We sell small household appliances through supermarkets and web shops. We need an entry-level robot vacuum cleaner with a mop, for flats with hard floors and thin rugs.

1. Volume: 100,000 a year. Factory cost: at most 40 US dollars, with battery, without dock.
2. It must run under furniture with a 90 mm gap and pass between chair legs 360 mm apart. Soft parts may reach further.
3. Mass: at most 2.3 kg without water.
4. Suction rating: 850 Pa. It holds at least 0.5 l of dust and is emptied without tools.
5. It must clean right up to the skirting board.
6. It mops with at least 180 ml of water and must not flood the floor when it stops.
7. Speed: at least 0.25 m/s. It crosses 5 mm door strips and still drives when its belly rides up 10 mm.
8. It presses on furniture with less than 5 N and does not drive off stairs.
9. Power: 15 W from a 7.4 V lithium-ion battery, for 1.8 hours. Recharge within 8 hours.
10. It must use our existing dock. This has two sprung contacts 68 mm apart, 52 mm in from the robot's nose, which work from 9 to 14 mm above the floor. Our 15 V, 0.6 A adapter, with a 5.5 x 2.1 mm plug, must also fit the robot directly.
11. It takes orders from buttons, an infrared remote and a phone.
12. Household safety to IEC 60335-2-2: no finger may reach the fan, even with the dust container out. Noise: at most 70 dB(A).
13. We are plastics moulders and appliance assemblers. Assembly is by hand with power screwdrivers, and we have no paint shop.

**Design reasoning**

**What the rooms ask of it**

Robot and water come to about 2.2 kg, or 21 N. If the caster carries nothing, each drive wheel bears 10.6 N. Rolling and a wet cloth may drag with a fifth of the weight, 4.3 N. A 5 mm strip is harder: a 64 mm wheel meets it at 32 degrees, which needs 10.6 x 0.032 x 0.54 = 0.18 N m per wheel for a moment, and a grip of 0.64.

**Half a litre of dust under 90 mm**

The bin stands in the middle, the battery ahead of it, the fan behind and a wheel at each side. It lifts out through a hinged lid.

A fan above the bin would shorten the air path, but it is 38 mm long. Within 90 mm, with the same floor clearance and covers, the bin would keep about 24 mm of height: under 0.4 l before the filter goes in. Behind the bin, with its axis level, the fan leaves the full height and about 0.6 l.

A roller brush loses for the same reason. A tunnel 45 x 40 mm across the bin takes 0.26 l and needs a fifth gearmotor. I use a suction port and two side brushes.

A laser turret about 20 mm high would bring 78 mm to 98. A bumper, infrared sensors, wheel encoders and a gyroscope find the way for less money. The body is 320 mm round and turns about a point 15 mm behind its centre, so it sweeps 350 mm, still inside the 360 mm between chair legs.

**Wheels that follow the floor**

Fixed wheels would hang free once the belly rides up. Each gear case is therefore a swing arm, 52 mm from pivot to axle, that drops 18 degrees, or 16 mm. The pivot is the motor's own axis, so the motor leads barely move.

The spring has 0.8 mm wire and 54 coils of 6.2 mm mean diameter: 0.31 N/mm. Stretched 29 mm, it pulls 9.2 N on a 25 mm lever, which gives 4.4 N at the tyre. That is less than the wheel's share of the dry robot, so in steady running the arm rests on its upper stop and the ride height is fixed. With the belly 10 mm up, 3.7 N remains.

Three spur stages reduce 58.3 to 1. The 5,400 rpm motor turns the wheel at about 93 rpm, or 0.3 m/s. It gives 2 mN m x 58.3 x 0.7 = 0.08 N m running, against 0.07 needed, and 0.4 stalled, against 0.18.

At a stall the last mesh carries 0.4 / 0.016 = 25 N, about 24 MPa at the root of a 4.4 mm wide nylon tooth. The wheel's overhang loads the bronze bush with 25 N, only 0.5 MPa. The axle's other end runs in the gear cover, which is why the cover is acetal.

**Moving grit with a small fan**

A 40 mm impeller at 18,800 rpm has a tip speed of 39 m/s. Half of density times speed squared is about 930 Pa with the inlet sealed. I estimate 620 Pa at 5.2 l/s. At 20,000 rpm it would reach 1,050 Pa sealed, but the robot would draw 1.4 W more than the brief allows.

The 80 x 18 mm mouth narrows to 78 x 9 mm, where 5.2 l/s rises at 7.5 m/s. A silicone flap closes this chimney when the fan stops. Mesh, foam and pleated paper follow. Two bars across the fan's eye leave gaps of at most 6.9 mm. Three rubber grommets and a muffler foam deal with noise.

**Edges, strips and sills**

Each side brush turns at 4,100 / 27 = 152 rpm and reaches 176 mm from the centre line, 16 mm beyond the body. Its sockets aim 15 degrees down, so the floor bends the bristles and they keep contact.

Two runners ahead of the caster slope from 14.4 to 4.5 mm above the floor and lift the nose. The tank's front is a 35 degree ramp.

**Water without a pump**

A pump would add a motor, a driver and hoses, which the cost aim does not allow. The tank is airtight except for a valve that opens at 0.4 kPa. At most 25 mm of water stands over the outlets, or 0.25 kPa, so water leaves only when the cloth draws it through felt wicks and 1 mm orifices. I estimate 1.5 ml/min.

**Feeling furniture and stairs**

The front half of the rim slides back 4 mm on pegs and works a left and a right microswitch. Its two springs push with 1.9 N at rest and 3.0 N at full travel.

Three sensors look down. The front one is 33 mm ahead of the caster's contact point, but only 22 mm while the roller still points ahead after reversing; stopping from 0.3 m/s at 3 m/s² takes 15 mm, plus the reaction time. None looks down at the rear, so the robot may reverse only over floor that it has just crossed.

**Making 100,000 a year**

Shells, chassis, bin and tank are injection-moulded ABS, coloured in the material because there is no paint shop. Main walls are about 2 mm with 0.5 to 1 degree of draft. Slides form the vents, bumper windows and rear port.

The moulded gears alternate acetal and nylon, so that unlike plastics mesh. One hobbed brass pinion serves all four drive and brush motors, which saves a part and its tooling. Axles, caster stem and roller pin are cold-headed steel. Seals, felt and cloth are die-cut, and the charging plates are stamped. Motors, battery, switches, pleated filter, valve and lid latch are bought.

**Leads, build order and service**

Leads run round the bin bay to a main board above the battery. The key and eye leads have loops, so they can be plugged in while the top is held 80 mm up.

Wheel arms, brush gearboxes and fan are built on benches and go into the chassis from above; the arms lie in saddles under screwed housings. The board and top follow, then the bumper; battery, nozzle, brushes and tank go on from below. The user lifts out the bin and pulls off the tank and caster by hand. The battery is behind two screws and each brush behind one.

**Check against the brief**

- Volume: the processes suit it; mould cycles and assembly time, with 87 screws, are to be worked out.
- Cost: not costed; quotes must show the 40 dollars before release. Bumper navigation, the pumpless tank and the shared pinion serve it.
- Size: met, 78 mm high and 320 mm across, or 350 mm swept in a turn; 352 mm over the bristles.
- Mass: met, 2.0 kg.
- Suction: to be tested. The estimate passes 850 Pa sealed, with about 930 Pa, but falls to about 620 Pa at working flow.
- Dust: met in volume, about 0.6 l, emptied without tools. Only about 0.34 l lies below the flap, so suction with 0.5 l in the bin is to be tested.
- Skirting: met in reach along a wall, 16 mm past the body; head-on, the bristles stop 6 mm short of the nose, so it must follow each wall.
- Water: met by calculation from the tank's inside sizes, if it is filled in two steps: 95 ml in the tray and 45 ml in each of its two raised lobes, about 185 ml in all. The fan's duct and the jack's lead leave no room above the right lobe, and the left one mirrors it, so both reach out to 147.5 mm from the centre and in to 48 mm from the centre line. At 145 and 50 mm the tank would hold about 173 ml, 7 too few. The air valve lets no air out, so a tank filled level keeps air in its left lobe and takes only 95 + 45 = 140 ml. The user must then plug it, stand it on its left end, lay it flat again and top it up; to be tested.
- Flooding: to be tested. A parked cloth still draws a little, so the tank should come off for charging.
- Speed: met, 0.3 m/s.
- Door strips: missed at the side brushes, the rest to be tested. Torque suffices, but the tyres need a grip of 0.64, and the brush arms' blunt ends hang about 3 mm above the floor and catch on a 5 mm strip. The arms must be of soft rubber; whether such short ones bend enough and still hold the tufts is to be tested.
- Belly up 10 mm: wheels stay pressed down; grip to be tested.
- Bump force: missed where the infrared eyes overlook an obstacle, since stopping from full speed takes 15 mm and the bumper gives 4. This stays open: it needs about 18 mm of travel, plus what the reaction time takes, with softer springs, or eyes that overlook nothing. Once they see an obstacle, the controller must slow the robot to 0.05 m/s. The switches trip about 3 mm in and stopping then takes 0.4 mm, 3.4 mm in all. That leaves 12 ms to react, and at most 3.0 N from the springs, plus the switches; to be tested, also from the side, with switches that trip late, on dark legs and on thin ones between the eyes' beams.
- Stairs: to be tested on dark floors and just after reversing; reversing is the limit named above.
- Power: not shown, to be measured. Motors and fan draw 13.2 W and the electronics add up to 1.7 W, 14.9 W in all, without the 3.3 V converter's loss. Above 15 W the fan must slow down, which costs suction. The fan's share is 7.4 W; at 20,000 rpm it would be 8.9 W, and the total 16.4 W.
- Run time: met by calculation, 32.6 Wh / 14.9 W = 2.2 h with a new pack, and 1.8 h until it has aged to 82%.
- Recharge: met by calculation, 4.4 Ah / 0.8 A = 5.5 h plus the final taper.
- Dock and adapter: met. The plates are 68 mm apart, 52 mm from the nose and 11.5 mm up; the rear jack is 5.5 x 2.1 mm.
- Orders: met for buttons and phone, with two switches under one key cap and a radio. The infrared receivers face ahead and to the sides, so the remote is to be tested from behind.
- Finger safety: missed at the fan's eye. The test finger's tip, about 4 mm thick, enters the 6.9 mm gaps, and the impeller's shroud spins 0.5 mm behind the bars. These must stand closer together and further from it. The rest of the standard is to be tested.
- Noise: to be tested.
- Assembly: partly met. There is no paint and most joints are screws or snaps, but windows, tank and fan are welded, key cap and latch plate heat-staked, and bushes, axle gears, impeller and caster pins pressed, on bench machines; front panel and pinions are glued. Whether the buyer has these machines is still to be asked.

**What holds up release**

The model that follows has neither the soft brush arms nor the safer bars at the fan's eye yet, and the bump force is still open. All three hold up its release; the arms and the bars alter moulds.

design.py (build123d, millimetres) builds the pieces and their assembly, and ends with product, the parts list, where each made piece names the folder of its shop programs. Its other words: bodies: what moves as one, the first standing still; joins: how the copies of a body hold; joints: a tree, each at 0 in the pose drawn; stops: copies that meet at the end of a range; couples: gears, screws, belts and cables; followers: pushed along until they touch; rolls: how it runs on the floor; springs: their two ends; cables: drawn only; order: each copy with the way it comes from, and how far; show: about six seconds of the product at work; along: threaded on before the wire is fixed; limbs: a latch, tab or flap that bends as part of its piece; yearly: how many are made in a year; spec: the ratings, loads, sizes and flows of such a product; drives: what moves each axis; tools: tool points with their payload. Part 1 of 4:

FILE: design.py
"""Round robot vacuum cleaner with a suction port, two side brushes and a mop. The front is -y, the floor z = 0; right is +x, as seen from the front."""

import math
from functools import cache

from build123d import *


# Mouldings and their screws
WALL, THIN, DRAFT, RIB_DRAFT = 2.2, 1.8, 1.0, 0.5
BIG, SMALL, TINY = 2.9, 2.2, 2                          # thread-forming screws
PILOT, CLEAR, BOSS = {BIG: 2.3, SMALL: 1.7, TINY: 1.6}, {BIG: 3.3, SMALL: 2.5}, {BIG: 6.2, SMALL: 4.8, TINY: 4.6}
PCB, FAR = 1.6, 200                                     # a board's thickness; a reach beyond the robot

# Top: lid, front panel and key
TOP, DISC_R, LID_T, PANEL_T, CARRIER_T = 78, 147, 2.5, 2, 2
LID_Z, PANEL_Z = TOP - LID_T, TOP - PANEL_T
CARRIER_Z = PANEL_Z - CARRIER_T
SEAM_Y, SEAM_GAP, SLOT_Y, SLOT_X, SLOT_TIP_X, LIP_GAP = -53.6, 0.3, -50, 118, 131, 1.2
DIMPLE_Y, DIMPLE_D, DIMPLE_DEPTH, ARROW, ARROW_Y = 147, 21, 0.7, (5, 4.5), 144
KEY_Y, KEY_W, KEY_L, KEY_PITCH = -111.7, 17, 46, 26
KEY_STAKES, KEY_EYE = [(-26, KEY_Y + s * 10) for s in (1, -1)], 6.5
KEY_BOARD, KEY_BOARD_Y, TACT_H = (32, 52), -107, 5.1     # 6 x 6 tactile switches
KEY_SCREWS = [(-12.5, -97), (12.5, -126)]
HINGE_X, HINGE_Y, HINGE_Z, LID_OPEN = 77.5, -64, 72, 92
NECK_R, NECK_T, NECK_W, NECK_STOP = SLOT_Y - HINGE_Y, 3.6, 30, 1.5
HINGE_PIN_D, HINGE_PIN_L, SADDLE_W = 4.8, 3, 2.5
NECK_PAD = (44, 45, 0.7)                                # the lid's thickening behind each gooseneck
CARRIER_SCREWS = [(s * x, y) for x, y in ((101, -58), (54, -58), (42, -122)) for s in (1, -1)]
PANEL_PEGS, PANEL_PEG_D, PANEL_PEG_PLAY = [(s * 100, -75) for s in (1, -1)], 1.6, 0.5  # one in a hole, one in a slot
CATCH, CATCH_Z, CATCH_BODY, CATCH_FLANGE, PLUNGER_D = (0, 128), 71.5, (9, 17), (12, 0.8), 5.6  # the push-push latch in front of the dimple
CATCH_PUSH, CATCH_THROW = 1.3, 7                        # its plunger's way in from the latched place, and out
KEEPER, KEEPER_STAKES, MAGNET = (21, 8, 0.8), [(s * 7.5, CATCH[1]) for s in (1, -1)], (4, 3)

# Upper shell
BELT_Z, REAR_R, REAR_RIM_Z, REAR_RIM_R, REAR_Y = 21.5, 157.7, 77, 154.1, 3.5
FRONT_R, FRONT_Y = 151, 3                               # the body behind the bumper
TROUGH_Z, PLATEAU_R, PLATEAU_Z, DECK_Z = 71.5, 140, 74.2, 69
DECK_UNDER, PLATEAU_UNDER = DECK_Z - WALL, PLATEAU_Z - 2
SHELL_BOSS_H = 9
SHELL_SCREWS = [(s * x, y, z - SHELL_BOSS_H) for x, y, z in ((64, -122, DECK_UNDER), (94, 14, PLATEAU_UNDER), (36, 128, PLATEAU_UNDER)) for s in (1, -1)]
VENT_X, VENT_Z, VENT_SIZE = [48.5 + 6.2 * k for k in range(6)], 53.6, (4.2, 23)
SEAM_RIBS = [s * a for a in (14, 50, 75) for s in (1, -1)]  # angles from the rear
PORT_X, PORT_Y, PORT_Z, PORT_TOP, ROCKER_X, JACK_X = 30, 151.7, 34, 48, -11, 15

# Bumper
BUMPER_R, BUMPER_FOOT, BUMPER_SHOULDER, BUMPER_TOP, BUMPER_END_Y = 160, 16, 71.5, 77.5, -6.5
BUMPER_RIM_R, FLANGE_R, BUMPER_TRAVEL = (154.4, 157.3), 144.5, 4
BUMPER_ROCK, ROCK_BACK = 1.6, 0.8                       # how far it turns when hit from the side
WINDOW_Z, SIDE_WINDOW_Z, SIDE_WINDOW_ANGLE, WINDOW_H, WINDOW_ARC = 52.3, 49, 69, 11.5, 25
STRIP_SCREW_R, STRIP_BOSS_H, STRIP_CHAMFER = 155.4, 8, 0.5
STRIP_ANGLES = [s * a for a in (18.8, 32.7, 58, 80) for s in (1, -1)]
TAB_X, TAB_Y, TAB_W, TAB_Z, TAB_PEG_D, TOP_PEG_L = 28, -137, 12, 18, 4, 2
BUFFER_X, BUFFER_Z, BUFFER_Y, BUFFER_D = 50, 38, (-147, -128), 5.5  # the return springs
PUSHER_X, PUSHER_Y, PUSHER, BUMP_SWITCH = 83, -116, (8, 3), (76.8, -111, 34)

# Chassis
UNDER = 12
FLOOR = UNDER + WALL
BAY_X, BAY_Y, BAY_WALL, LEAD_X = 80, (-43.4, 71), 2.6, 85.7
GUIDE_YS, GUIDE_TOP, GUIDE_RAMP = (-20, 38), 40, 10
INLET, INLET_Y, INLET_TOP = (80, 18), -25, 17.2
THROAT, THROAT_Y, INLET_SEAL_W = (78, 9), -20.6, 3.3    # 5.2 l/s rise through it at 7.5 m/s
NOZZLE_SCREWS = [(x, -8.5) for x in (-30, 0, 30)]
PACK, PACK_Y, WELL, WELL_TOP = (70, 37, 37), -65.3, (80, 38.8), 54  # four 18650 cells, 2S2P
PACK_X, PACK_PAD, PACK_PLUG = 3, (20, 15, 1.2), (5.3, 23, 11.9)  # a mated MR30 pair
DOOR_T, DOOR_SCREWS = 2, [(-46.5, -58), (46.5, -58)]
PLATE, PLATE_X, PLATE_Y, PLATE_T, PLATE_Z, PLATE_SCREW = 15, 34, -108, 0.5, (11.5, 20), 13
MAIN_BOARD, MAIN_Y, MAIN_Z, SIGNAL_PLUG_H = (96, 78), -87, 55, 7.3  # a mated upright JST GH
MAIN_SCREWS, MAIN_RESTS = [(-22, -91), (22, -91), (-13, -121), (13, -121)], [(-30, -51), (30, -51)]
# The main board's sockets, on the board: power along its edges, signals upright inside them; the battery's lead is soldered in and hangs down into its well
POWER_SOCKETS = {"right wheel": (43, 30), "right brush": (43, 16.5), "jack": (43, 5), "left wheel": (-43, 30), "left brush": (-43, 16.5), "battery": (-36.5, 10.5),
                 "switch": (-43, -7.5), "fan": (-43, -20), "dock": (-27, -34)}
PIGTAIL_PITCH, PLUG_WINDOW_X, PLUG_WINDOW_W = 4.6, -35.8, PACK_PLUG[0] + 1
SIGNAL_SOCKETS = {**{f"{side} {name}": (s * 32, y) for side, s in (("right", 1), ("left", -1)) for name, y in (("drop", 22), ("eye", 12), ("cliff", 1), ("bump", -8))},
                  "front cliff": (-32, -19), "front eye": (0, -34), "keys": (0, 34)}
KEY_SOCKET_Y, EYE_SOCKET_Y, CLIFF_WIRES_Y = 22.6, 4.7, 3.15
CLIFF, CLIFF_TOP, CLIFF_PITCH = (18, 9), 20.5, 7.2
CLIFF_PLACES = [(0, -139.7, 0), (124.5, -65.5, 62), (-124.5, -65.5, -62)]
EYE_BOARD, EYE_R, EYE_ANGLES, EYE_Z = (27, 16), 136.3, (0, 58.5, -58.5), 53.5
EYE_SCREWS = [(-10.5, 4.5), (10.5, 4.5)]
HOOD_TUNNELS, HOOD_Y, HOOD_FLOOR, HOOD_T, HOOD_EAR, HOOD_EAR_R = [(-8.5, -4.2), (-3, 3), (4.2, 8.5)], (-14.7, 0.4), 46.4, 1.2, 1.5, 2.8
RECEIVER_FLOOR = EYE_Z - PCB - 7.6                      # the middle tunnel takes a TSOP382 Minicast case, 5 wide and 6.95 high

# Wheel module. An arm is drawn with x from its pivot to the axle, and z outboard from the motor's face.
WHEEL_D, TYRE_W, TYRE_T, TRACK, TREADS = 64, 15, 4, 230, 24
PIVOT_Y, AXLE_Z, CASE_X, DROP = -37, WHEEL_D / 2, 123.5, 18
STAGES = [(0.5, 10, 50), (0.6, 12, 42), (0.8, 12, 40)]  # module, pinion, wheel
SHIFT, BACKLASH = 0.35, 0.08
GEAR_WEB, GEAR_HUB_R, AXLE_HUB_R = 1.8, 2.6, 5.4
SHAFTS = [sum(m * (a + b) / 2 for m, a, b in STAGES[:k]) for k in (1, 2, 3)]
ARM = SHAFTS[-1]
AXLE_Y = PIVOT_Y + ARM
WHEEL_RATIO = math.prod(b / a for m, a, b in STAGES)
LEVELS = [(2.2, 5.2), (5.6, 8.9), (9.4, 13.8)]          # the three wheels, along z
CASE_SPLIT, CASE_W, SLEEVE_L, JOURNAL_D, STUB_D = 9, 16, 21, 27.6, 6
CASE_SCREWS = [(23, 15.5), (23, -15.5), (ARM + 20.8, 0)]
STOP_AT, STOP_D, LUG, LUG_T, LUG_R = 40, 4, 25, 3, 3.5
ANCHOR_Y, ANCHOR_D, ANCHOR_NECK, SPRING_D, SPRING_WIRE = 52.5, 7, (4.8, 2.4), 7, 0.8
SPRING_X, SPRING_Z = CASE_X + CASE_SPLIT + LUG_T / 2, AXLE_Z + LUG
SPRING_Y = (PIVOT_Y + CLEAR[SMALL] / 2 - SPRING_WIRE, ANCHOR_Y + ANCHOR_NECK[0] / 2 + SPRING_WIRE)  # over its hooks
HOUSING_X, HOUSING_Y, HOUSING_TOP, HOUSING_WALL = (103.5, 142.5), (-54.6, 59.5), 64.2, 2
HOUSING_SCREWS, EAR_R, EAR_T, EAR_H = [(110, -59), (147, 16), (99, 44), (99, -6)], 5, 3, 10
HOUSING_PEGS, HOUSING_PEG_D = [(100.6, -19.5), (132, 62.4)], 2.4
SPRING_SLOT, DUST_STRIP = (7.6, PIVOT_Y - 4.5, ANCHOR_Y + 4), (11, 102, 1.5)  # the slot's width, and its ends
DROP_SWITCH, DROP_SCREW_X, LEVER_FREE, LEVER_FLAT = (125.7, -31.4, 55.8), 118.6, 20, 0.5
TRIP_AT, TRIP_D = (-5, 26.5), 3                         # this peg works the wheel-drop switch in the last 2 to 4 mm of the drop
AXLE_D, AXLE_HEX, AXLE_TIP_D, AXLE_STEPS = 6, 5, 4, (-11.5, -1.5, 13.8, 16.5)
BUSH_D, BUSH_L, PIN_D = 9, 8, 2
MOTOR_SCREWS, MOTOR_BOSS_D, SHAFT_D, SHAFT_L, PINION_L = [(0, 8.5), (0, -8.5)], 6.2, 2, 7, 4  # 370 and 500 motor face: M3, 17 apart
PINION_BORE = SHAFT_D + 0.03                            # room for retaining compound
MICRO, MICRO_HOLES, LEVER_ROOT, LEVER_L = (12.8, 6.5, 5.8), [(-3.25, -4.6), (3.25, -4.6)], (-5.4, 0.4), 13  # D2F microswitch
MICRO_HOLE_D = 2.1                                      # D2F: 2 +0.12, for 2 mm screws

# Side brushes. A gearbox is drawn with x from the brush toward its motor.
BRUSH_X, BRUSH_Y, BRUSH_R, BRUSH_ANGLE, TUFTS, TUFT_TIP_W = 101, -79, 74.5, 40, 3, 17
HUB_R, HUB_FOOT, HUB_TOP, HUB_SEAT, ARM_R, ARM_D, TUFT_D, BRUSH_HEX = 10, 3.6, 10.4, 7.3, 16.5, 6, 3.6, 6
HUB_SEAT_D, HUB_RELIEF = 4, 0.6                         # the socket's floor is sunk round the seat, for the spindle's gate
TUFT_Z, RAKE, SOCKET_L = 8, 15, 9                       # the sockets aim down, so that the floor bends the tufts' tips up by 10 mm
BRUSH_STAGES = [STAGES[0], (0.5, 10, 54)]
IDLER_X = BRUSH_STAGES[1][0] * sum(BRUSH_STAGES[1][1:]) / 2
BRUSH_MOTOR_X = IDLER_X + SHAFTS[0]
BRUSH_RATIO = math.prod(b / a for m, a, b in BRUSH_STAGES)
BOX_R, BOX_TOP, BOX_LID_T, SPIGOT_D, SPINDLE_D, BRUSH_PIN_Z = 16.4, 26.2, 2, 12, 8, 15.1
BOX_SCREWS = [(6, 20), (6, -20), (BRUSH_MOTOR_X + 20.2, 0)]

# Caster
CASTER_Y, TRAIL, ROLLER_D, ROLLER_W, ROLLER_PIN, ROLLER_PIN_HEAD = -112, 5.5, 26, 18, (3, 23.5), (4.6, 0.8)
FORK_R, FORK_Z, SKIRT_Z, CASTER_ROOF, SOCKET_TOP = 18.8, 28.5, 21, 33.2, 45
STEM_D, STEM_HEAD, STEM_L, CLIP_D, CLIP_T, GROOVE_D = 4, (7, 1.3), 19, 4.5, 0.4, 3.3  # the grip ring closes into its groove when the caster is pulled out
SKID_X, SKID_NOSE, SKID_HEEL = (18, 20.4), (-146.3, 14.4), (-125, 4.5)  # two runners lift the nose onto a sill

# Bin, filter and fan. The fan and the filter are drawn with z forward and y up.
BIN_X, BIN_Y, BIN_Z = 75, (-43, 70), (19.2, 71.5)
BIN_KEY_Y = sum(BIN_Y) - GUIDE_YS[0]                    # back to front, the bin's keys land on the bay's front guides
GASKET_W, GASKET_T, COVER_Z = 3, 1.5, BIN_Z[1] + 1
CHIMNEY_TOP, FLAP, FLAP_Y, FLAP_PEGS = 48, (82, 20, 0.5), -24.4, [(x, -29.8) for x in (-28, 0, 28)]
FILTER, FILTER_Y, MESH_T, FOAM_T, FILTER_TAB = (90, 50, 16), 64.55, 0.5, 3, (20, 10)
LATCH_Y, LATCH_W, LATCH_L = 14, 14, 11
FAN_Y, FAN_Z, IMPELLER_D, BLADES, EYE_D, FAN_RPM = 92.7, 46.2, 40, 9, 24, 18800  # 39 m/s at the tips: about 930 Pa sealed, 620 Pa at 5.2 l/s
SPIRAL_R, SPIRAL_STEP, SPIRAL_SPAN = 22.15, 2.7, (40, 330)  # the volute's first radius, its growth each quarter turn, and its angles from tongue to outlet
DUCT, DUCT_ANGLE, MOUTH_R, MUFFLER = (45.5, 82.5, -5.4, 20.2), 25, 150, (44, 28, 5)  # the exhaust duct's bore, and its mouth at the rear wall
SCROLL_H, SCROLL_T, COLLAR_H, BLADE_Z, FAN_SHAFT_D = 17, 1.5, 13, (4.4, 11.5), 2.3
FAN_FEET, FOOT_W, FOOT_T = [(-36, -22, 8), (92, -2, 8), (0, -22, -26)], 15, 2.5
GROMMET, GROMMET_BORE, SPIGOT_L = (11, 6.5, 8), 5, 5.9
FAN_MOTOR_SCREWS = [(17.5 * math.cos(math.radians(a)), 17.5 * math.sin(math.radians(a))) for a in (90, 210, 330)]
FAN_SEAL, SEAL_SEAT, INLET_SEAL_T, FILTER_SEAL_T = (38, 27, 5), 1.3, 3, 4.5

# Tank and mop
TANK_R, TANK_Y, TANK_Z, TANK_WALL, TANK_RAMP = 150, 48, (2.5, 11.7), 1.6, 35
TANK_SEAM, TANK_TAB, TANK_TAB_ANGLE = TANK_Z[1] - TANK_WALL, (24, 8.5, 2), 47  # a pull tab at each end, in line with the clips
LOBE, LOBE_R, LOBE_TOP, LOBE_DRAFT, FILLER, FILLER_D = (48, 78), 147.5, 31, 5, (78, 100), 10
VALVE_AT, VALVE_D = (-FILLER[0], FILLER[1]), 4          # air enters at 0.4 kPa, more than the water's head: only the cloth's suction draws water out
CLIP_X, CLIP_Y, CLIP_W, CLIP_Z, BARB = 38, 108, 10, 25, 1.3  # the barbs are ramped: about 20 N pull the tank off
WICKS, WICK_D, WICK_T, WICK_Z, ORIFICE_D = [(x, 97) for x in (-80, 0, 80)], 8, 2, 2.3, 1  # about 0.5 ml/min through each orifice
TAPES, TAPE = [(-64, 68), (64, 68), (0, 123)], (112, 16, 1.25)  # hook and loop are 2.5 thick when mated, and lie in pockets
CLOTH_Y, CLOTH_T = 58, 3                                # the whole of the tank's bottom presses the pile by 0.5


# ---------------------------------------------------------------- sketches and features

def polar(r, angle):
    """A point at an angle from straight ahead, toward +x."""
    return r * math.sin(math.radians(angle)), -r * math.cos(math.radians(angle))


def lean(height, draft=DRAFT):
    return height * math.tan(math.radians(draft))


def both(points):
    return [(s * p[0], *p[1:]) for p in points for s in (1, -1)]


def moved(place, points):
    return [tuple((place * Pos(*p)).position)[:2] for p in points]


def outline(*corners):
    """A polygon; a corner's third number is its radius."""
    area = sum(a[0] * b[1] - a[1] * b[0] for a, b in zip(corners, corners[1:] + corners[:1]))
    with BuildSketch() as sketch:
        Polygon(*[c[:2] for c in corners[::1 if area > 0 else -1]], align=None)
        for x, y, r in (c for c in corners if len(c) == 3):
            fillet(sketch.vertices().sort_by_distance((x, y, 0))[0], r)
    return sketch.face()


def rect(x0, x1, y0, y1, r=0):
    return outline(*[(x, y, r) if r else (x, y) for x, y in ((x0, y0), (x1, y0), (x1, y1), (x0, y1))])


def patch(at, w, h, r=0):
    return rect(at[0] - w / 2, at[0] + w / 2, at[1] - h / 2, at[1] + h / 2, r)


def hull(*circles):
    """The outline round circles (x, y, r) that are listed counter-clockwise."""
    pairs = list(zip(circles, circles[1:] + circles[:1]))
    ways = [math.atan2(b[1] - a[1], b[0] - a[0]) - math.acos((a[2] - b[2]) / math.dist(a[:2], b[:2])) for a, b in pairs]
    on = lambda c, way: (c[0] + c[2] * math.cos(way), c[1] + c[2] * math.sin(way))
    with BuildSketch() as sketch:
        with BuildLine():
            for k, (a, b) in enumerate(pairs):
                ThreePointArc(on(a, ways[k - 1]), on(a, ways[k - 1] + (ways[k] - ways[k - 1]) % math.tau / 2), on(a, ways[k]))
                Line(on(a, ways[k]), on(b, ways[k]))
        make_face()
    return sketch.face()


def segment(radius, within, r=0):
    """What a disc about the robot's centre has in common with another outline."""
    with BuildSketch() as sketch:
        with Locations(Rot(0, 0, -90 if within.center().Y > 0 else 90)):
            Circle(radius)
        add(within, mode=Mode.INTERSECT)
        if r:
            fillet(sketch.vertices(), r)
    return sketch.face()


def hexagon(flats):
    with BuildSketch() as sketch:
        RegularPolygon(flats / 2, 6, major_radius=False)
    return sketch.face()


def pad(face, z0, z1, draft=DRAFT):
    """An outline at z0, extruded up or down to z1; it narrows on the way by the draft."""
    way = (0, 0, math.copysign(1, z1 - z0))
    solid = extrude(Pos(0, 0, z0) * face, abs(z1 - z0), dir=way, mode=Mode.PRIVATE).solid()
    sides = [f for f in solid.faces() if abs(f.normal_at().Z) < 0.5]
    return solid.draft(sides, Plane((0, 0, z0), z_dir=way), draft) if draft else solid


def pin(d, z0, z1, draft=0):
    """A round pad about the z axis."""
    return spun((0, z0), (d / 2, z0), (d / 2 - lean(abs(z1 - z0), draft), z1), (0, z1))


def spun(*corners, arc=360):
    """A profile (r, z) revolved about the z axis."""
    return revolve(Plane.XZ * outline(*corners), Axis.Z, arc, mode=Mode.PRIVATE).solid()


def behind(y):
    return pad(rect(-FAR, FAR, y, FAR), 0, FAR, 0)


def rod_x(d, x0, x1, y, z):
    return Plane((0, y, z), x_dir=(0, 0, 1), z_dir=(1, 0, 0)) * pin(d, x0, x1)


def along_y(solid, x=0, z=0):
    """Lays what was drawn along +z along +y."""
    return Pos(x, 0, z) * Rot(-90, 0, 0) * solid


def join(*solids):
    add(list(solids))


def cut(*solids):
    add(list(solids), mode=Mode.SUBTRACT)


def trim(solid):
    add(solid, mode=Mode.INTERSECT)


def at_each(points, solid):
    return [Pos(*p[:2]) * solid for p in points]


def handed(*solids):
    return [*solids, *(s.mirror(Plane.YZ) for s in solids)]


def screw_bosses(points, size, z0, z1, depth):
    """Bosses from z0 to z1, with a pilot hole and its lead-in in the free end."""
    way = math.copysign(1, z1 - z0)
    join(*at_each(points, pin(BOSS[size] + 2 * lean(abs(z1 - z0)), z0, z1, DRAFT)))
    pilots(points, size, z1, z1 - way * depth)


def pilots(points, size, z0, z1):
    way, r = math.copysign(1, z1 - z0), PILOT[size] / 2
    cut(*at_each(points, spun((0, z0), (r + 0.3, z0), (r, z0 + 0.3 * way), (r - lean(abs(z1 - z0), RIB_DRAFT), z1), (0, z1))))


def holes(points, d, z0, z1, draft=0):
    cut(*at_each(points, pin(d, z0, z1, draft)))


def across(profile, x0=-FAR, x1=FAR):
    """A profile (y, z), extruded along x."""
    return Plane.YZ * pad(profile, x0, x1, 0)


def stake(z, t, staked):
    """A peg that hangs from z through a plate t thick, before or after its head is formed."""
    end = [(1.2, z - t), (2, z - t), (1.7, z - t - 0.9), (0, z - t - 0.9)] if staked else [(1.2, z - t - 2.1), (0, z - t - 2.1)]
    return spun((0, z), (1.2, z), *end)


@cache
def teeth(module, count, shift):
    """An involute spur gear, 20 degrees. A pinion has a tooth on +x, a wheel (shift < 0) a gap on -x."""
    pitch, pressure = module * count / 2, math.radians(20)
    base, tip, root = pitch * math.cos(pressure), pitch + module * (1 + shift), pitch - module * (1.25 - shift)
    involute = lambda r: math.tan(math.acos(base / r)) - math.acos(base / r)
    half = lambda r: (module * (math.pi / 2 + 2 * shift * math.tan(pressure)) - BACKLASH / 2) / (2 * pitch) + involute(pitch) - involute(max(r, base))
    flank = [max(base, root), (max(base, root) + tip) / 2, tip]
    on = lambda r, a: (r * math.cos(a), r * math.sin(a))
    edges, step = [], math.tau / count
    for k in range(count):
        middle = (k + (0.5 if shift < 0 else 0)) * step
        for side in (-1, 1):
            edges.append(Edge.make_three_point_arc(*(on(r, middle + side * half(r)) for r in flank)))
            if base > root:
                edges.append(Edge.make_line(on(root, middle + side * half(root)), on(base, middle + side * half(root))))
        edges.append(Edge.make_line(on(tip, middle - half(tip)), on(tip, middle + half(tip))))
        edges.append(Edge.make_line(on(root, middle + half(root)), on(root, middle + step - half(root))))
    face = Face(Wire(edges))
    return face if face.normal_at().Z > 0 else -face


# ---------------------------------------------------------------- places

ARM_PLACES = [Location(Plane((s * CASE_X, PIVOT_Y, AXLE_Z), x_dir=(0, 1, 0), z_dir=(s, 0, 0))) for s in (1, -1)]
BOX_PLACES = [Location((BRUSH_X, BRUSH_Y, 0), 180), Location((-BRUSH_X, BRUSH_Y, 0))]
CLIFF_LOCATIONS = [Location((x, y, 0), a) for x, y, a in CLIFF_PLACES]
EYE_LOCATIONS = [Location((*polar(EYE_R, a), 0), a) for a in EYE_ANGLES]
FAN_PLACE = Location((0, FAN_Y, FAN_Z), (90, 0, 0))
SEAL_PLACE = Location((0, 0, SCROLL_H + SCROLL_T + SEAL_SEAT), (-DRAFT, 0, 0))  # on the fan; it leans with the bin's wall
FAN_POSTS = [(x, FAN_Y - z, FAN_Z + y - GROMMET[1] / 2) for x, y, z in FAN_FEET]  # their shoulders
MUFFLER_PLACE = Location((0, 0, 0), -DUCT_ANGLE) * Location((0, MOUTH_R, VENT_Z), (-90, 0, 0))
BUMP_PLACES = [Location((BUMP_SWITCH[0], *BUMP_SWITCH[1:]), (180, 0, 0)), Location((-BUMP_SWITCH[0], *BUMP_SWITCH[1:]), 180)]
BUMP_PEG, BUMP_SCREW = [(BUMP_SWITCH[0] + x, BUMP_SWITCH[1] - y) for x, y in MICRO_HOLES]
DROP_PLACES = [Location(Plane((s * DROP_SWITCH[0], *DROP_SWITCH[1:]), x_dir=(0, 0, 1), z_dir=(1, 0, 0))) for s in (1, -1)]
LEVER_PLACES = [p * Location((*LEVER_ROOT, 0), LEVER_FREE) for p in BUMP_PLACES + DROP_PLACES]
BRUSH_PLACES = [Location((BRUSH_X, BRUSH_Y, 0), -BRUSH_ANGLE), Location((-BRUSH_X, BRUSH_Y, 0), 180 + BRUSH_ANGLE)]
BRUSH_MOTOR_PLACES = [p * Location((BRUSH_MOTOR_X, 0, BOX_TOP + BOX_LID_T), (180, 0, 0)) for p in BOX_PLACES]
FILTER_PLACE = Location((0, FILTER_Y, BIN_Z[0] + THIN + FILTER[1] / 2), (90 - DRAFT, 0, 0))  # it leans with the bin's wall
PLATE_SCREWS = both([(PLATE_X, PLATE_Y + s * PLATE_SCREW) for s in (1, -1)])
DROP_SCREWS = [(DROP_SWITCH[1] - y, DROP_SWITCH[2] + x) for x, y in MICRO_HOLES]  # y, z
SOCKET_PLACE = Location((HUB_R, 0, TUFT_Z), (0, RAKE, 0))  # on a brush's hub
PLUG_AT = (POWER_SOCKETS["battery"][0], PACK_Y, UNDER + DOOR_T)
WINDOW_PLACES = [Location(), *(Location((*polar(lean(WINDOW_Z - SIDE_WINDOW_Z, RIB_DRAFT), a), SIDE_WINDOW_Z - WINDOW_Z), a) for a in (SIDE_WINDOW_ANGLE, -SIDE_WINDOW_ANGLE))]
STRIP_SCREWS = [polar(STRIP_SCREW_R, a) for a in STRIP_ANGLES]


# ---------------------------------------------------------------- the outside

def slot_edge(inset):
    """The outline of the gap along the seam, drawn in by inset."""
    tip, rear, front = SLOT_TIP_X - 3 * inset, SLOT_Y - inset, SEAM_Y + SEAM_GAP - inset / 4
    with BuildSketch() as sketch:
        with BuildLine():
            Line((-SLOT_X, rear), (SLOT_X, rear))
            for s in (1, -1):
                TangentArc((s * SLOT_X, rear), (s * tip, front), tangent=(s, 0))
            Line((-tip, front), (tip, front))
        make_face()
    face = sketch.face()
    return face if face.normal_at().Z > 0 else -face


def lid_relief():
    """The bevel under the lid's two ears, which lets them pass the front panel."""
    edge = SEAM_Y + SEAM_GAP
    return Plane.YZ * pad(outline((edge - 1, LID_Z), (edge + 1.2, LID_Z), (edge, TOP - 0.4), (edge - 1, TOP - 0.4)), -FAR, FAR, 0)


def neck_room():
    """What lies inside a gooseneck's curve, about the hinge axis."""
    with BuildPart() as room:
        join(rod_x(2 * NECK_R, -NECK_W, NECK_W, 0, 0))
        trim(pad(rect(-NECK_W, NECK_W, NECK_STOP, FAR), 0, -NECK_R - 1, RIB_DRAFT))
    return room.part


def gooseneck():
    """One hinge arm of the lid with its two pins, about the hinge axis."""
    reach, top = NECK_R + NECK_T, LID_Z - HINGE_Z
    with BuildPart() as neck:
        join(rod_x(2 * reach, -NECK_W, NECK_W, 0, 0))
        trim(pad(rect(-NECK_W / 2, NECK_W / 2, NECK_STOP - NECK_T, FAR), 0, -reach - 1, RIB_DRAFT))
        cut(neck_room())
        flat = pad(rect(-NECK_W / 2, NECK_W / 2, NECK_STOP, NECK_R), -HINGE_PIN_D, HINGE_PIN_D, 0)  # lets the mould's steel out of the curve
        join(pad(rect(-NECK_W / 2, NECK_W / 2, NECK_R, reach), 0, top, 0), rod_x(HINGE_PIN_D, -NECK_W / 2 - HINGE_PIN_L, NECK_W / 2 + HINGE_PIN_L, 0, 0) - flat)
    return neck.part


def make_lid(staked=True):
    ball = (DIMPLE_D**2 / 4 + DIMPLE_DEPTH**2) / (2 * DIMPLE_DEPTH)
    with BuildPart() as lid:
        join(Rot(0, 0, -90) * spun((0, LID_Z), (DISC_R, LID_Z), (DISC_R, TOP, 0.8), (0, TOP)))
        trim(behind(SEAM_Y + SEAM_GAP))
        cut(pad(slot_edge(0), LID_Z, TOP, 0))
        cut(lid_relief())
        with Locations((0, DIMPLE_Y, TOP - DIMPLE_DEPTH + ball)):
            Sphere(ball, rotation=(0, 90, 0), mode=Mode.SUBTRACT)
        join(pad(outline((-ARROW[0] / 2, ARROW_Y), (0, ARROW_Y - ARROW[1]), (ARROW[0] / 2, ARROW_Y)), TOP - DIMPLE_DEPTH, TOP - 0.25, 0))
        join(*(Pos(s * HINGE_X, HINGE_Y, HINGE_Z) * gooseneck() for s in (1, -1)))
        width, length, depth = NECK_PAD
        wedge = outline((SLOT_Y, LID_Z), (SLOT_Y, LID_Z - depth), (SLOT_Y + 2 * NECK_T, LID_Z - depth), (SLOT_Y + length, LID_Z))
        join(*handed(across(wedge, HINGE_X - width / 2, HINGE_X + width / 2)))
        join(*at_each(KEEPER_STAKES, stake(LID_Z, KEEPER[2], staked)))
        join(*handed(pad(patch((50, INLET_Y - 2), 1.4, 12), LID_Z, COVER_Z + THIN + 0.3)))  # hold the bin down on its seal
    return lid.part


def pill(grow):
    r = KEY_W / 2 + grow
    return hull((0, KEY_Y - (KEY_L - KEY_W) / 2, r), (0, KEY_Y + (KEY_L - KEY_W) / 2, r))


def make_front_panel():
    with BuildPart() as panel:
        join(Rot(0, 0, 90) * spun((0, PANEL_Z), (DISC_R, PANEL_Z), (DISC_R, TOP, 0.8), (0, TOP)))
        trim(Plane.YZ * pad(outline((-FAR, 0), (SEAM_Y, 0), (SEAM_Y, TOP - 0.3), (SEAM_Y - 1.3, TOP + 1), (-FAR, TOP + 1)), -FAR, FAR, 0))
        cut(pad(pill(0), PANEL_Z, TOP, 0), pad(pill(0.4), TOP, TOP - 0.4, 45))
        join(*at_each(PANEL_PEGS, spun((0, PANEL_Z), (PANEL_PEG_D / 2, PANEL_Z), (PANEL_PEG_D / 2, CARRIER_Z + 0.6), (PANEL_PEG_D / 2 - 0.3, CARRIER_Z + 0.2), (0, CARRIER_Z + 0.2))))
    return panel.part


def hinge_saddles(z0, rear=HINGE_Y + 4.4):
    """Half of the bearings of the lid's pins, from z0 to the hinge axis."""
    reach = NECK_W / 2 + HINGE_PIN_L
    join(*handed(*(pad(rect(x, x + SADDLE_W, HINGE_Y - 4.4, rear), z0, HINGE_Z, 0) for x in (HINGE_X - reach, HINGE_X + reach - SADDLE_W))))
    cut(*handed(rod_x(HINGE_PIN_D + 0.25, HINGE_X - reach - 0.5, HINGE_X + reach + 0.5, HINGE_Y, HINGE_Z)))


def make_panel_carrier(staked=True):
    """The dark frame under the front panel; its edge and its lip show in the gaps."""
    front = rect(-FAR, FAR, -FAR, SEAM_Y)
    with BuildPart() as carrier:
        join(pad(segment(DISC_R - 0.2, front), CARRIER_Z, PANEL_Z, 0))
        join(pad(slot_edge(LIP_GAP), CARRIER_Z, TOP - 0.5, 0))
        skirt = spun((PLATEAU_R - THIN, CARRIER_Z), (PLATEAU_R - THIN + 0.1, DECK_Z), (PLATEAU_R - 0.1, DECK_Z), (PLATEAU_R, CARRIER_Z), arc=132)
        join(Rot(0, 0, -156) * skirt - handed(pad(patch((TAB_X, TAB_Y), TAB_W + 2.4, 20), DECK_Z, CARRIER_Z, 0)))
        cut(pad(pill(0.1), CARRIER_Z, PANEL_Z, 0))
        # The open lid's necks bear on the rear edge; the saddles run back to it, and ribs tie them to the screws
        hinge_saddles(CARRIER_Z, SLOT_Y - LIP_GAP - 0.4)
        for x, y in CARRIER_SCREWS[:4]:
            neck = math.copysign(HINGE_X, x)
            saddle = neck + math.copysign(NECK_W / 2 + HINGE_PIN_L - SADDLE_W + 0.2, x - neck)
            join(pad(rect(*sorted((x, saddle)), y - 1, y + 1), CARRIER_Z, DECK_Z + 0.5, RIB_DRAFT))
        screw_bosses(CARRIER_SCREWS, SMALL, CARRIER_Z, DECK_Z, 5.4)
        (x, y), r = PANEL_PEGS[1], PANEL_PEG_D / 2 + 0.05
        holes(PANEL_PEGS[:1], 2 * r, CARRIER_Z, PANEL_Z)
        cut(pad(hull((x - PANEL_PEG_PLAY, y, r), (x + PANEL_PEG_PLAY, y, r)), CARRIER_Z, PANEL_Z, 0))
        join(*at_each(KEY_STAKES, stake(CARRIER_Z, 1, staked)))
    return carrier.part


def make_key_cap():
    foot = CARRIER_Z - 1
    with BuildPart() as cap:
        join(pad(pill(-0.2), foot, TOP))
        fillet(cap.edges().group_by(Axis.Z)[-1], 0.4)
        join(*(pad(rect(x, 0, y - 1.5, y + 1.5), foot, CARRIER_Z, 0) for x, y in KEY_STAKES), *at_each(KEY_STAKES, pin(KEY_EYE, foot, CARRIER_Z)))  # flexures
        cut(pad(pill(-1.6), foot, TOP - 1.5))
        holes(KEY_STAKES, 2.55, foot, CARRIER_Z)
        join(*at_each([(0, KEY_Y + s * KEY_PITCH / 2) for s in (1, -1)], pin(2.4, TOP - 1.5, DECK_Z + PCB + TACT_H + 0.3, DRAFT)))  # plungers
    return cap.part


def bay(grow):
    return rect(-BAY_X - grow, BAY_X + grow, BAY_Y[0] - grow, BAY_Y[1] + grow, 8 + grow)


def peg_slots(z0, z1):
    """The slots in which the bumper's pegs run; their ends are its stops."""
    r = TAB_PEG_D / 2
    return handed(pad(rect(TAB_X - r - 0.25, TAB_X + r + 0.25, TAB_Y - r, TAB_Y + BUMPER_TRAVEL + r, 1), z0, z1, 0))


def bumper_tab(radius, z0, z1):
    x0, x1, tip = TAB_X - TAB_W / 2, TAB_X + TAB_W / 2, TAB_Y + 4
    return pad(segment(radius, outline((x0, -FAR), (x1, -FAR), (x1, tip, 3), (x0, tip, 3))), z0, z1, 0)


def tab_peg(z0, z1):
    r, ease = TAB_PEG_D / 2, math.copysign(0.4, z1 - z0)
    return Pos(TAB_X, TAB_Y) * spun((0, z0), (r, z0), (r, z1 - ease), (r - 0.5, z1), (0, z1))


def shell_notches():
    """The front of the skirt, which the bumper closes, and the port for switch and jack."""
    return [pad(rect(-FAR, FAR, -FAR, -16), BELT_Z, DECK_UNDER - 2), pad(rect(-PORT_X + 3, PORT_X - 3, PLATEAU_R, FAR), BELT_Z, PORT_TOP - 2)]


def vents():
    w, h = VENT_SIZE
    return [along_y(pad(hull((0, -(h - w) / 2, w / 2), (0, (h - w) / 2, w / 2)), REAR_R + 20, 110, 0), x, VENT_Z) for x in VENT_X]


def shell_room():
    under = TROUGH_Z - WALL
    with BuildPart() as room:
        join(Rot(0, 0, -90) * spun((0, BELT_Z), (REAR_R - WALL, BELT_Z), (REAR_R - WALL - lean(under - BELT_Z), under), (0, under)))
        trim(pad(rect(-FAR, FAR, REAR_Y + WALL, FAR), BELT_Z, under, RIB_DRAFT))
        join(Pos(0, FRONT_Y) * Rot(0, 0, 90) * pin(2 * (FRONT_R - WALL), BELT_Z, DECK_UNDER, DRAFT))
        join(pad(segment(PLATEAU_R - WALL, rect(-FAR, FAR, BAY_Y[0] - 0.6, FAR)), DECK_UNDER, PLATEAU_UNDER))
    return room.part


def make_upper_shell():
    rim_r = REAR_R - lean(REAR_RIM_Z - BELT_Z)
    with BuildPart() as shell:
        join(Rot(0, 0, -90) * spun((0, BELT_Z), (REAR_R, BELT_Z), (rim_r, REAR_RIM_Z, 0.6), (REAR_RIM_R, REAR_RIM_Z, 0.4), (REAR_RIM_R - 0.4, TROUGH_Z, 3.5), (0, TROUGH_Z)))
        trim(pad(rect(-FAR, FAR, REAR_Y - lean(REAR_RIM_Z - BELT_Z, RIB_DRAFT), FAR), BELT_Z, TOP, RIB_DRAFT))
        join(Pos(0, FRONT_Y) * Rot(0, 0, 90) * pin(2 * FRONT_R, BELT_Z, DECK_Z, DRAFT))
        join(pad(segment(PLATEAU_R, rect(-FAR, FAR, BAY_Y[0] - 2.8, FAR)), DECK_Z, PLATEAU_Z))
        cut(shell_room())
        cut(*shell_notches(), *vents())
        # All that follows lies under the lid or the front panel
        join(pad(bay(2.5), PLATEAU_UNDER + 1, DECK_UNDER))
        cut(pad(bay(0.6), PLATEAU_Z, DECK_UNDER))
        cut(*handed(pad(rect(HINGE_X - NECK_W / 2 - 0.5, HINGE_X + NECK_W / 2 + 0.5, HINGE_Y - 4.5, HINGE_Y + NECK_R + NECK_T + 0.2), DECK_UNDER, DECK_Z, 0)))
        hinge_saddles(DECK_Z)
        join(pad(patch(CATCH, KEEPER[0] + 2 + 2 * THIN, CATCH_FLANGE[0] + 1 + 2 * THIN, 3), PLATEAU_UNDER, CATCH_Z - THIN))
        cut(pad(patch(CATCH, KEEPER[0] + 2, CATCH_FLANGE[0] + 1, 1.2), PLATEAU_Z, CATCH_Z), pad(patch(CATCH, CATCH_BODY[0] + 0.1, CATCH_BODY[0] + 0.1), CATCH_Z, CATCH_Z - THIN, 0))
        for x, y, z in SHELL_SCREWS:
            screw_bosses([(x, y)], BIG, z + SHELL_BOSS_H, z, SHELL_BOSS_H)
        screw_bosses([p for place in EYE_LOCATIONS for p in moved(place, EYE_SCREWS)], SMALL, DECK_UNDER, EYE_Z, DECK_UNDER - EYE_Z - 1)
        join(*at_each(KEY_SCREWS, pin(BOSS[SMALL], DECK_UNDER, DECK_Z - 6.6, DRAFT)))
        pilots(KEY_SCREWS, SMALL, DECK_Z, DECK_Z - 5.6)
        holes(CARRIER_SCREWS, CLEAR[SMALL], DECK_UNDER, DECK_Z)
        cut(*peg_slots(DECK_UNDER, DECK_Z))
        # Windows for the key board's lead and for the main board's tall switch socket
        x, y = POWER_SOCKETS["switch"]
        cut(*(pad(window, DECK_UNDER, DECK_Z, 0) for window in (patch((0, KEY_BOARD_Y + KEY_BOARD[1] / 2 + 2), 14, 22, 2), patch((x - 1, MAIN_Y + y), 20, 12, 2))))
    return shell.part


def bumper_wall(z):
    """The bumper's outer radius at a height."""
    return BUMPER_R - lean(z - BELT_Z, RIB_DRAFT)


def bumper_room():
    under = TROUGH_Z - WALL
    return Rot(0, 0, 90) * spun((0, BELT_Z), (BUMPER_R - WALL, BELT_Z), (bumper_wall(under) - WALL, under), (0, under))


def window_form(*steps):
    """A round-ended slot wrapped round the robot's front, from steps of (radius, half height)."""
    with BuildPart() as form:
        join(Rot(0, 0, -90 - WINDOW_ARC / 2) * spun(*steps, *((r, -h) for r, h in reversed(steps)), arc=WINDOW_ARC))
        end = spun((0, steps[0][0]), *((h, r) for r, h in steps), (0, steps[-1][0]), arc=180)
        join(*handed(Rot(0, 0, WINDOW_ARC / 2) * Plane((0, 0, 0), x_dir=(0, 0, -1), z_dir=(0, -1, 0)).location * end))
    return Pos(0, 0, WINDOW_Z) * form.part.solid()


def window_opening(reach=3):
    half, land = WINDOW_H / 2, bumper_wall(WINDOW_Z) - WALL + 0.4
    return window_form((land - 1, half - 0.3), (land, half), (land + reach, half + 1.43 * reach))


def bumper_span(z0, z1):
    return pad(rect(-FAR, FAR, -FAR, BUMPER_END_Y + lean(BUMPER_TOP - BELT_Z, RIB_DRAFT)), z0, z1, RIB_DRAFT)


def lifter_lanes():
    """x from and to of the lanes in which the mould's lifters clear the bumper's bosses."""
    return [(x - 3.2 - 2 * (abs(x) < 100), x + 3.2 + 2 * (abs(x) < 100)) for x, y in STRIP_SCREWS]


def rim_groove():
    """Cores the bumper's rim from below."""
    inner, under = BUMPER_RIM_R[0], TROUGH_Z - WALL
    wall = bumper_wall(under) - WALL
    return Rot(0, 0, 90) * spun((inner + 0.6, under), (wall, under), (wall - 0.7, under + 4), (inner + 1.1, under + 4))


def make_bumper():
    (inner, outer), under, top = BUMPER_RIM_R, TROUGH_Z - WALL, BELT_Z + STRIP_BOSS_H
    with BuildPart() as bumper:
        join(Rot(0, 0, 90) * spun((FLANGE_R, BELT_Z), (BUMPER_R, BELT_Z), (bumper_wall(BUMPER_SHOULDER), BUMPER_SHOULDER, 6), (outer, BUMPER_TOP, 0.5),
                                  (inner, BUMPER_TOP, 0.4), (inner - 0.4, TROUGH_Z, 3), (FLANGE_R, TROUGH_Z)))
        trim(bumper_span(BELT_Z, TOP))
        cut(bumper_room())
        cut(rim_groove() - [pad(patch(p, 12, 12), under, TOP, 0) for p in STRIP_SCREWS])
        cut(*(place * window_opening() for place in WINDOW_PLACES))
        # Two tabs whose pegs run in the upper shell, bosses for the strip, spring pegs and switch pushers
        join(*handed(bumper_tab(FLANGE_R + 1, under, TROUGH_Z), tab_peg(under, under - TOP_PEG_L)))
        boss = pad(outline((-2.6, -BUMPER_R + 1), (2.6, -BUMPER_R + 1), (2.6, 2.6 - STRIP_SCREW_R, 2.5), (-2.6, 2.6 - STRIP_SCREW_R, 2.5)), top, BELT_Z)
        join(*(Rot(0, 0, a) * boss for a in STRIP_ANGLES))
        pilots(STRIP_SCREWS, SMALL, BELT_Z, top - 1.2)
        seat = spun((0, BUFFER_Y[0] - 4), (3.4, BUFFER_Y[0] - 4), (3.3, BUFFER_Y[0]), (2.1, BUFFER_Y[0]), (2, BUFFER_Y[0] + 3.5), (1.4, BUFFER_Y[0] + 4.2), (0, BUFFER_Y[0] + 4.2))
        pusher = pad(patch((0, 0), *PUSHER), PUSHER_Y - 22, PUSHER_Y, RIB_DRAFT)
        join(*handed(*(solid & pin(2 * BUMPER_R - 3, BELT_Z, TOP) for solid in (along_y(seat, BUFFER_X, BUFFER_Z), along_y(pusher, PUSHER_X, BUMP_SWITCH[2])))))
    return bumper.part


def make_bumper_strip():
    inner = STRIP_SCREW_R - 0.4
    with BuildPart() as strip:
        join(Rot(0, 0, 90) * spun((inner, BUMPER_FOOT), (BUMPER_R - STRIP_CHAMFER, BUMPER_FOOT), (BUMPER_R, BUMPER_FOOT + STRIP_CHAMFER), (BUMPER_R - 0.08, BELT_Z - 0.4), (BUMPER_R - 0.5, BELT_Z - 0.4), (BUMPER_R - 0.5, BELT_Z),
                                  (BUMPER_R - WALL, BELT_Z), (BUMPER_R - WALL - 0.1, TAB_Z), (inner, TAB_Z)))
        trim(pad(rect(-FAR, FAR, -FAR, BUMPER_END_Y + lean(BUMPER_TOP - BELT_Z, RIB_DRAFT)), 0, TOP, 0))
        # A wider flange across the front, screw seats, and two tabs whose pegs run in the chassis
        span = STRIP_ANGLES[2]
        join(Rot(0, 0, -90 - span) * spun((inner - 2.4, BUMPER_FOOT), (inner + 1, BUMPER_FOOT), (inner + 1, TAB_Z), (inner - 2.4, TAB_Z), arc=2 * span))
        join(*at_each(STRIP_SCREWS, pin(6.2, BUMPER_FOOT, BELT_Z, DRAFT)))
        holes(STRIP_SCREWS, 4.5, BUMPER_FOOT, BELT_Z - 1.8, DRAFT)
        holes(STRIP_SCREWS, CLEAR[SMALL], BUMPER_FOOT, BELT_Z)
        join(*handed(bumper_tab(inner + 1, BUMPER_FOOT, TAB_Z), tab_peg(TAB_Z, BELT_Z)))
    return strip.part


def make_window():
    half, back = WINDOW_H / 2, bumper_wall(WINDOW_Z) - WALL
    with BuildPart() as window:
        join(window_form((back - 3, half + 1.9), (back + 1, half + 3)))
        trim(bumper_room())
        join(window_form((back - 1, half - 0.3), (back + 1, half - 0.3)) & pin(2 * back + 0.7, BELT_Z, TOP))
        cut(Rot(0, 0, 90) * pin(2 * back - 3, BELT_Z, TOP))
    return window.part


def make_tuft():
    """A bundle of straight nylon bristles, as it flares and as the floor bends it."""
    socket = [Plane(SOCKET_PLACE * Location(Plane.YZ.offset(reach))) for reach in (0, SOCKET_L)]
    rows = [(25, 5.8, 3.5, 4.2, 0.15), (40, 8, 3.4, 2.2, 0.3), (55, 10.2, 3.2, 1.6, 0.35), (66, 13.2, 3.1, 1.55, 0.4), (BRUSH_R, TUFT_TIP_W, 3, 1.5, 0.45)]  # radius, width, depth, height, furrows
    sections = [*((plane, TUFT_D, TUFT_D, 0) for plane in socket), *((Plane.YZ.offset(r).shift_origin((r, 0, z)), w, h, furrow) for r, w, h, z, furrow in rows)]
    with BuildPart() as tuft:
        for plane, w, h, furrow in sections:
            with BuildSketch(plane):
                Polygon(*((w / 2 * math.cos(k * math.tau / 36), h / 2 * math.sin(k * math.tau / 36) * (1 - furrow * (k % 2))) for k in range(36)), align=None)
        loft(ruled=True)
    return tuft.part


# ---------------------------------------------------------------- chassis

def housing_outline(inset):
    (x0, x1), (y0, y1) = HOUSING_X, HOUSING_Y
    return outline((x0 + inset, y0 + inset, 3.2 - inset), (x1 - 14.5 - 0.2 * inset, y0 + inset, 8 - inset), (x1 - inset, y0 + 6.3 + 0.66 * inset, 5 - inset),
                   (x1 - inset, y1 - inset, 5 - inset), (x0 + inset, y1 - inset, 3.2 - inset))


def beside_housing(screw):
    """The point of the housing's wall that is next to one of its screws or pegs."""
    return tuple(min(max(v, low + HOUSING_WALL), high - HOUSING_WALL) for v, (low, high) in zip(screw, (HOUSING_X, HOUSING_Y)))


def pivot_seats():
    """The arm's two journals with their play, in a right-hand housing."""
    x0, x1 = HOUSING_X
    return [rod_x(JOURNAL_D + 0.3, x0 - 1, x0 + 4, PIVOT_Y, AXLE_Z), rod_x(STUB_D + 0.25, x1 - 4, x1 + 1, PIVOT_Y, AXLE_Z)]

def stop_slot(z):
    """The slot in which the arm's peg runs, from the joint of well and housing to z."""
    return pad(rect(HOUSING_X[1] - 4, HOUSING_X[1] + 1, PIVOT_Y + STOP_AT - 5.2, PIVOT_Y + STOP_AT + 3), AXLE_Z, z)


def door_outline(grow):
    w, d = WELL[0] / 2 + 2 + grow, WELL[1] / 2 + 2 + grow
    with BuildSketch() as sketch:
        add(rect(-w, w, PACK_Y - d, PACK_Y + d, 3 + grow))
        add(hull(*((*p, 4 + grow) for p in DOOR_SCREWS)))
    return sketch.face()


def lobe_outline(grow):
    return segment(LOBE_R + grow, rect(LOBE[0] - grow, FAR, LOBE[1] - grow, FAR), 6 + grow)


def hook_windows():
    """The steel that passes through the floor to form the catches over a drop sensor's board."""
    x = CLIFF[0] / 2 + 0.15
    return handed(pad(rect(x - 1.6, x, -2.5, 2.5), UNDER, CLIFF_TOP + PCB + 0.1, 0))


def seat_notches():
    return [Rot(0, 0, a) * pad(patch((math.copysign(1.5, a), -FRONT_R), 15, 9), BUMPER_FOOT - 0.3, BELT_Z, -5) for a in STRIP_ANGLES[4:]]


def port_face():
    """What the mould's rear slide forms: the port's flat face and its holes for a 19 x 13 rocker switch and an M8 jack."""
    return [pad(rect(-PORT_X, PORT_X, PORT_Y, FAR), BELT_Z, PORT_TOP, 0), along_y(pad(patch((0, 0), 19.1, 12.8), PORT_Y - WALL, PORT_Y, 0), ROCKER_X, PORT_Z),
            along_y(pin(8.2, PORT_Y - WALL, PORT_Y), JACK_X, PORT_Z)]


def chassis_room():
    """The inside of the dish, less the humps over the pockets in its underside."""
    with BuildPart() as room:
        join(Rot(0, 0, -90) * spun((0, FLOOR), (REAR_R - 6.6, FLOOR), (REAR_R - WALL - 0.1, 18), (REAR_R - WALL, BELT_Z), (0, BELT_Z)))
        trim(behind(REAR_Y + WALL))
        join(Pos(0, FRONT_Y) * Rot(0, 0, 90) * spun((0, FLOOR), (FRONT_R - 3.2, FLOOR), (FRONT_R - WALL - 0.1, 15.6), (FRONT_R - WALL, BELT_Z), (0, BELT_Z)))
        cut(*handed(pad(rect(TAB_X - TAB_W / 2 - 3, TAB_X + TAB_W / 2 + 3, -FAR, TAB_Y + BUMPER_TRAVEL + 7, 3), FLOOR, TAB_Z + 0.3 + WALL)))
        cut(pad(door_outline(WALL), FLOOR, FLOOR + DOOR_T, 0))
    return room.part


def funnel(grow, z0):
    """The inlet, which narrows from the mouth to the throat."""
    with BuildPart() as form:
        for z, y, (w, d), r in ((z0, INLET_Y, INLET, 5), (INLET_TOP, THROAT_Y, THROAT, 4)):
            with BuildSketch(Plane.XY.offset(z)):
                add(patch((0, y), w + 2 * grow, d + 2 * grow, r + grow))
        loft(ruled=True)
    return form.part


def guide(face, inner, wall, plane):
    """A rib of the bin's bay, whose top runs out into the wall as a ramp."""
    top = GUIDE_TOP + GUIDE_RAMP
    ramp = outline((2 * inner - wall, GUIDE_TOP - GUIDE_RAMP), (2 * wall - inner, top + GUIDE_RAMP), (2 * inner - wall, top + GUIDE_RAMP))
    return pad(face, FLOOR, top + 1) - plane * pad(ramp, -FAR, FAR, 0)
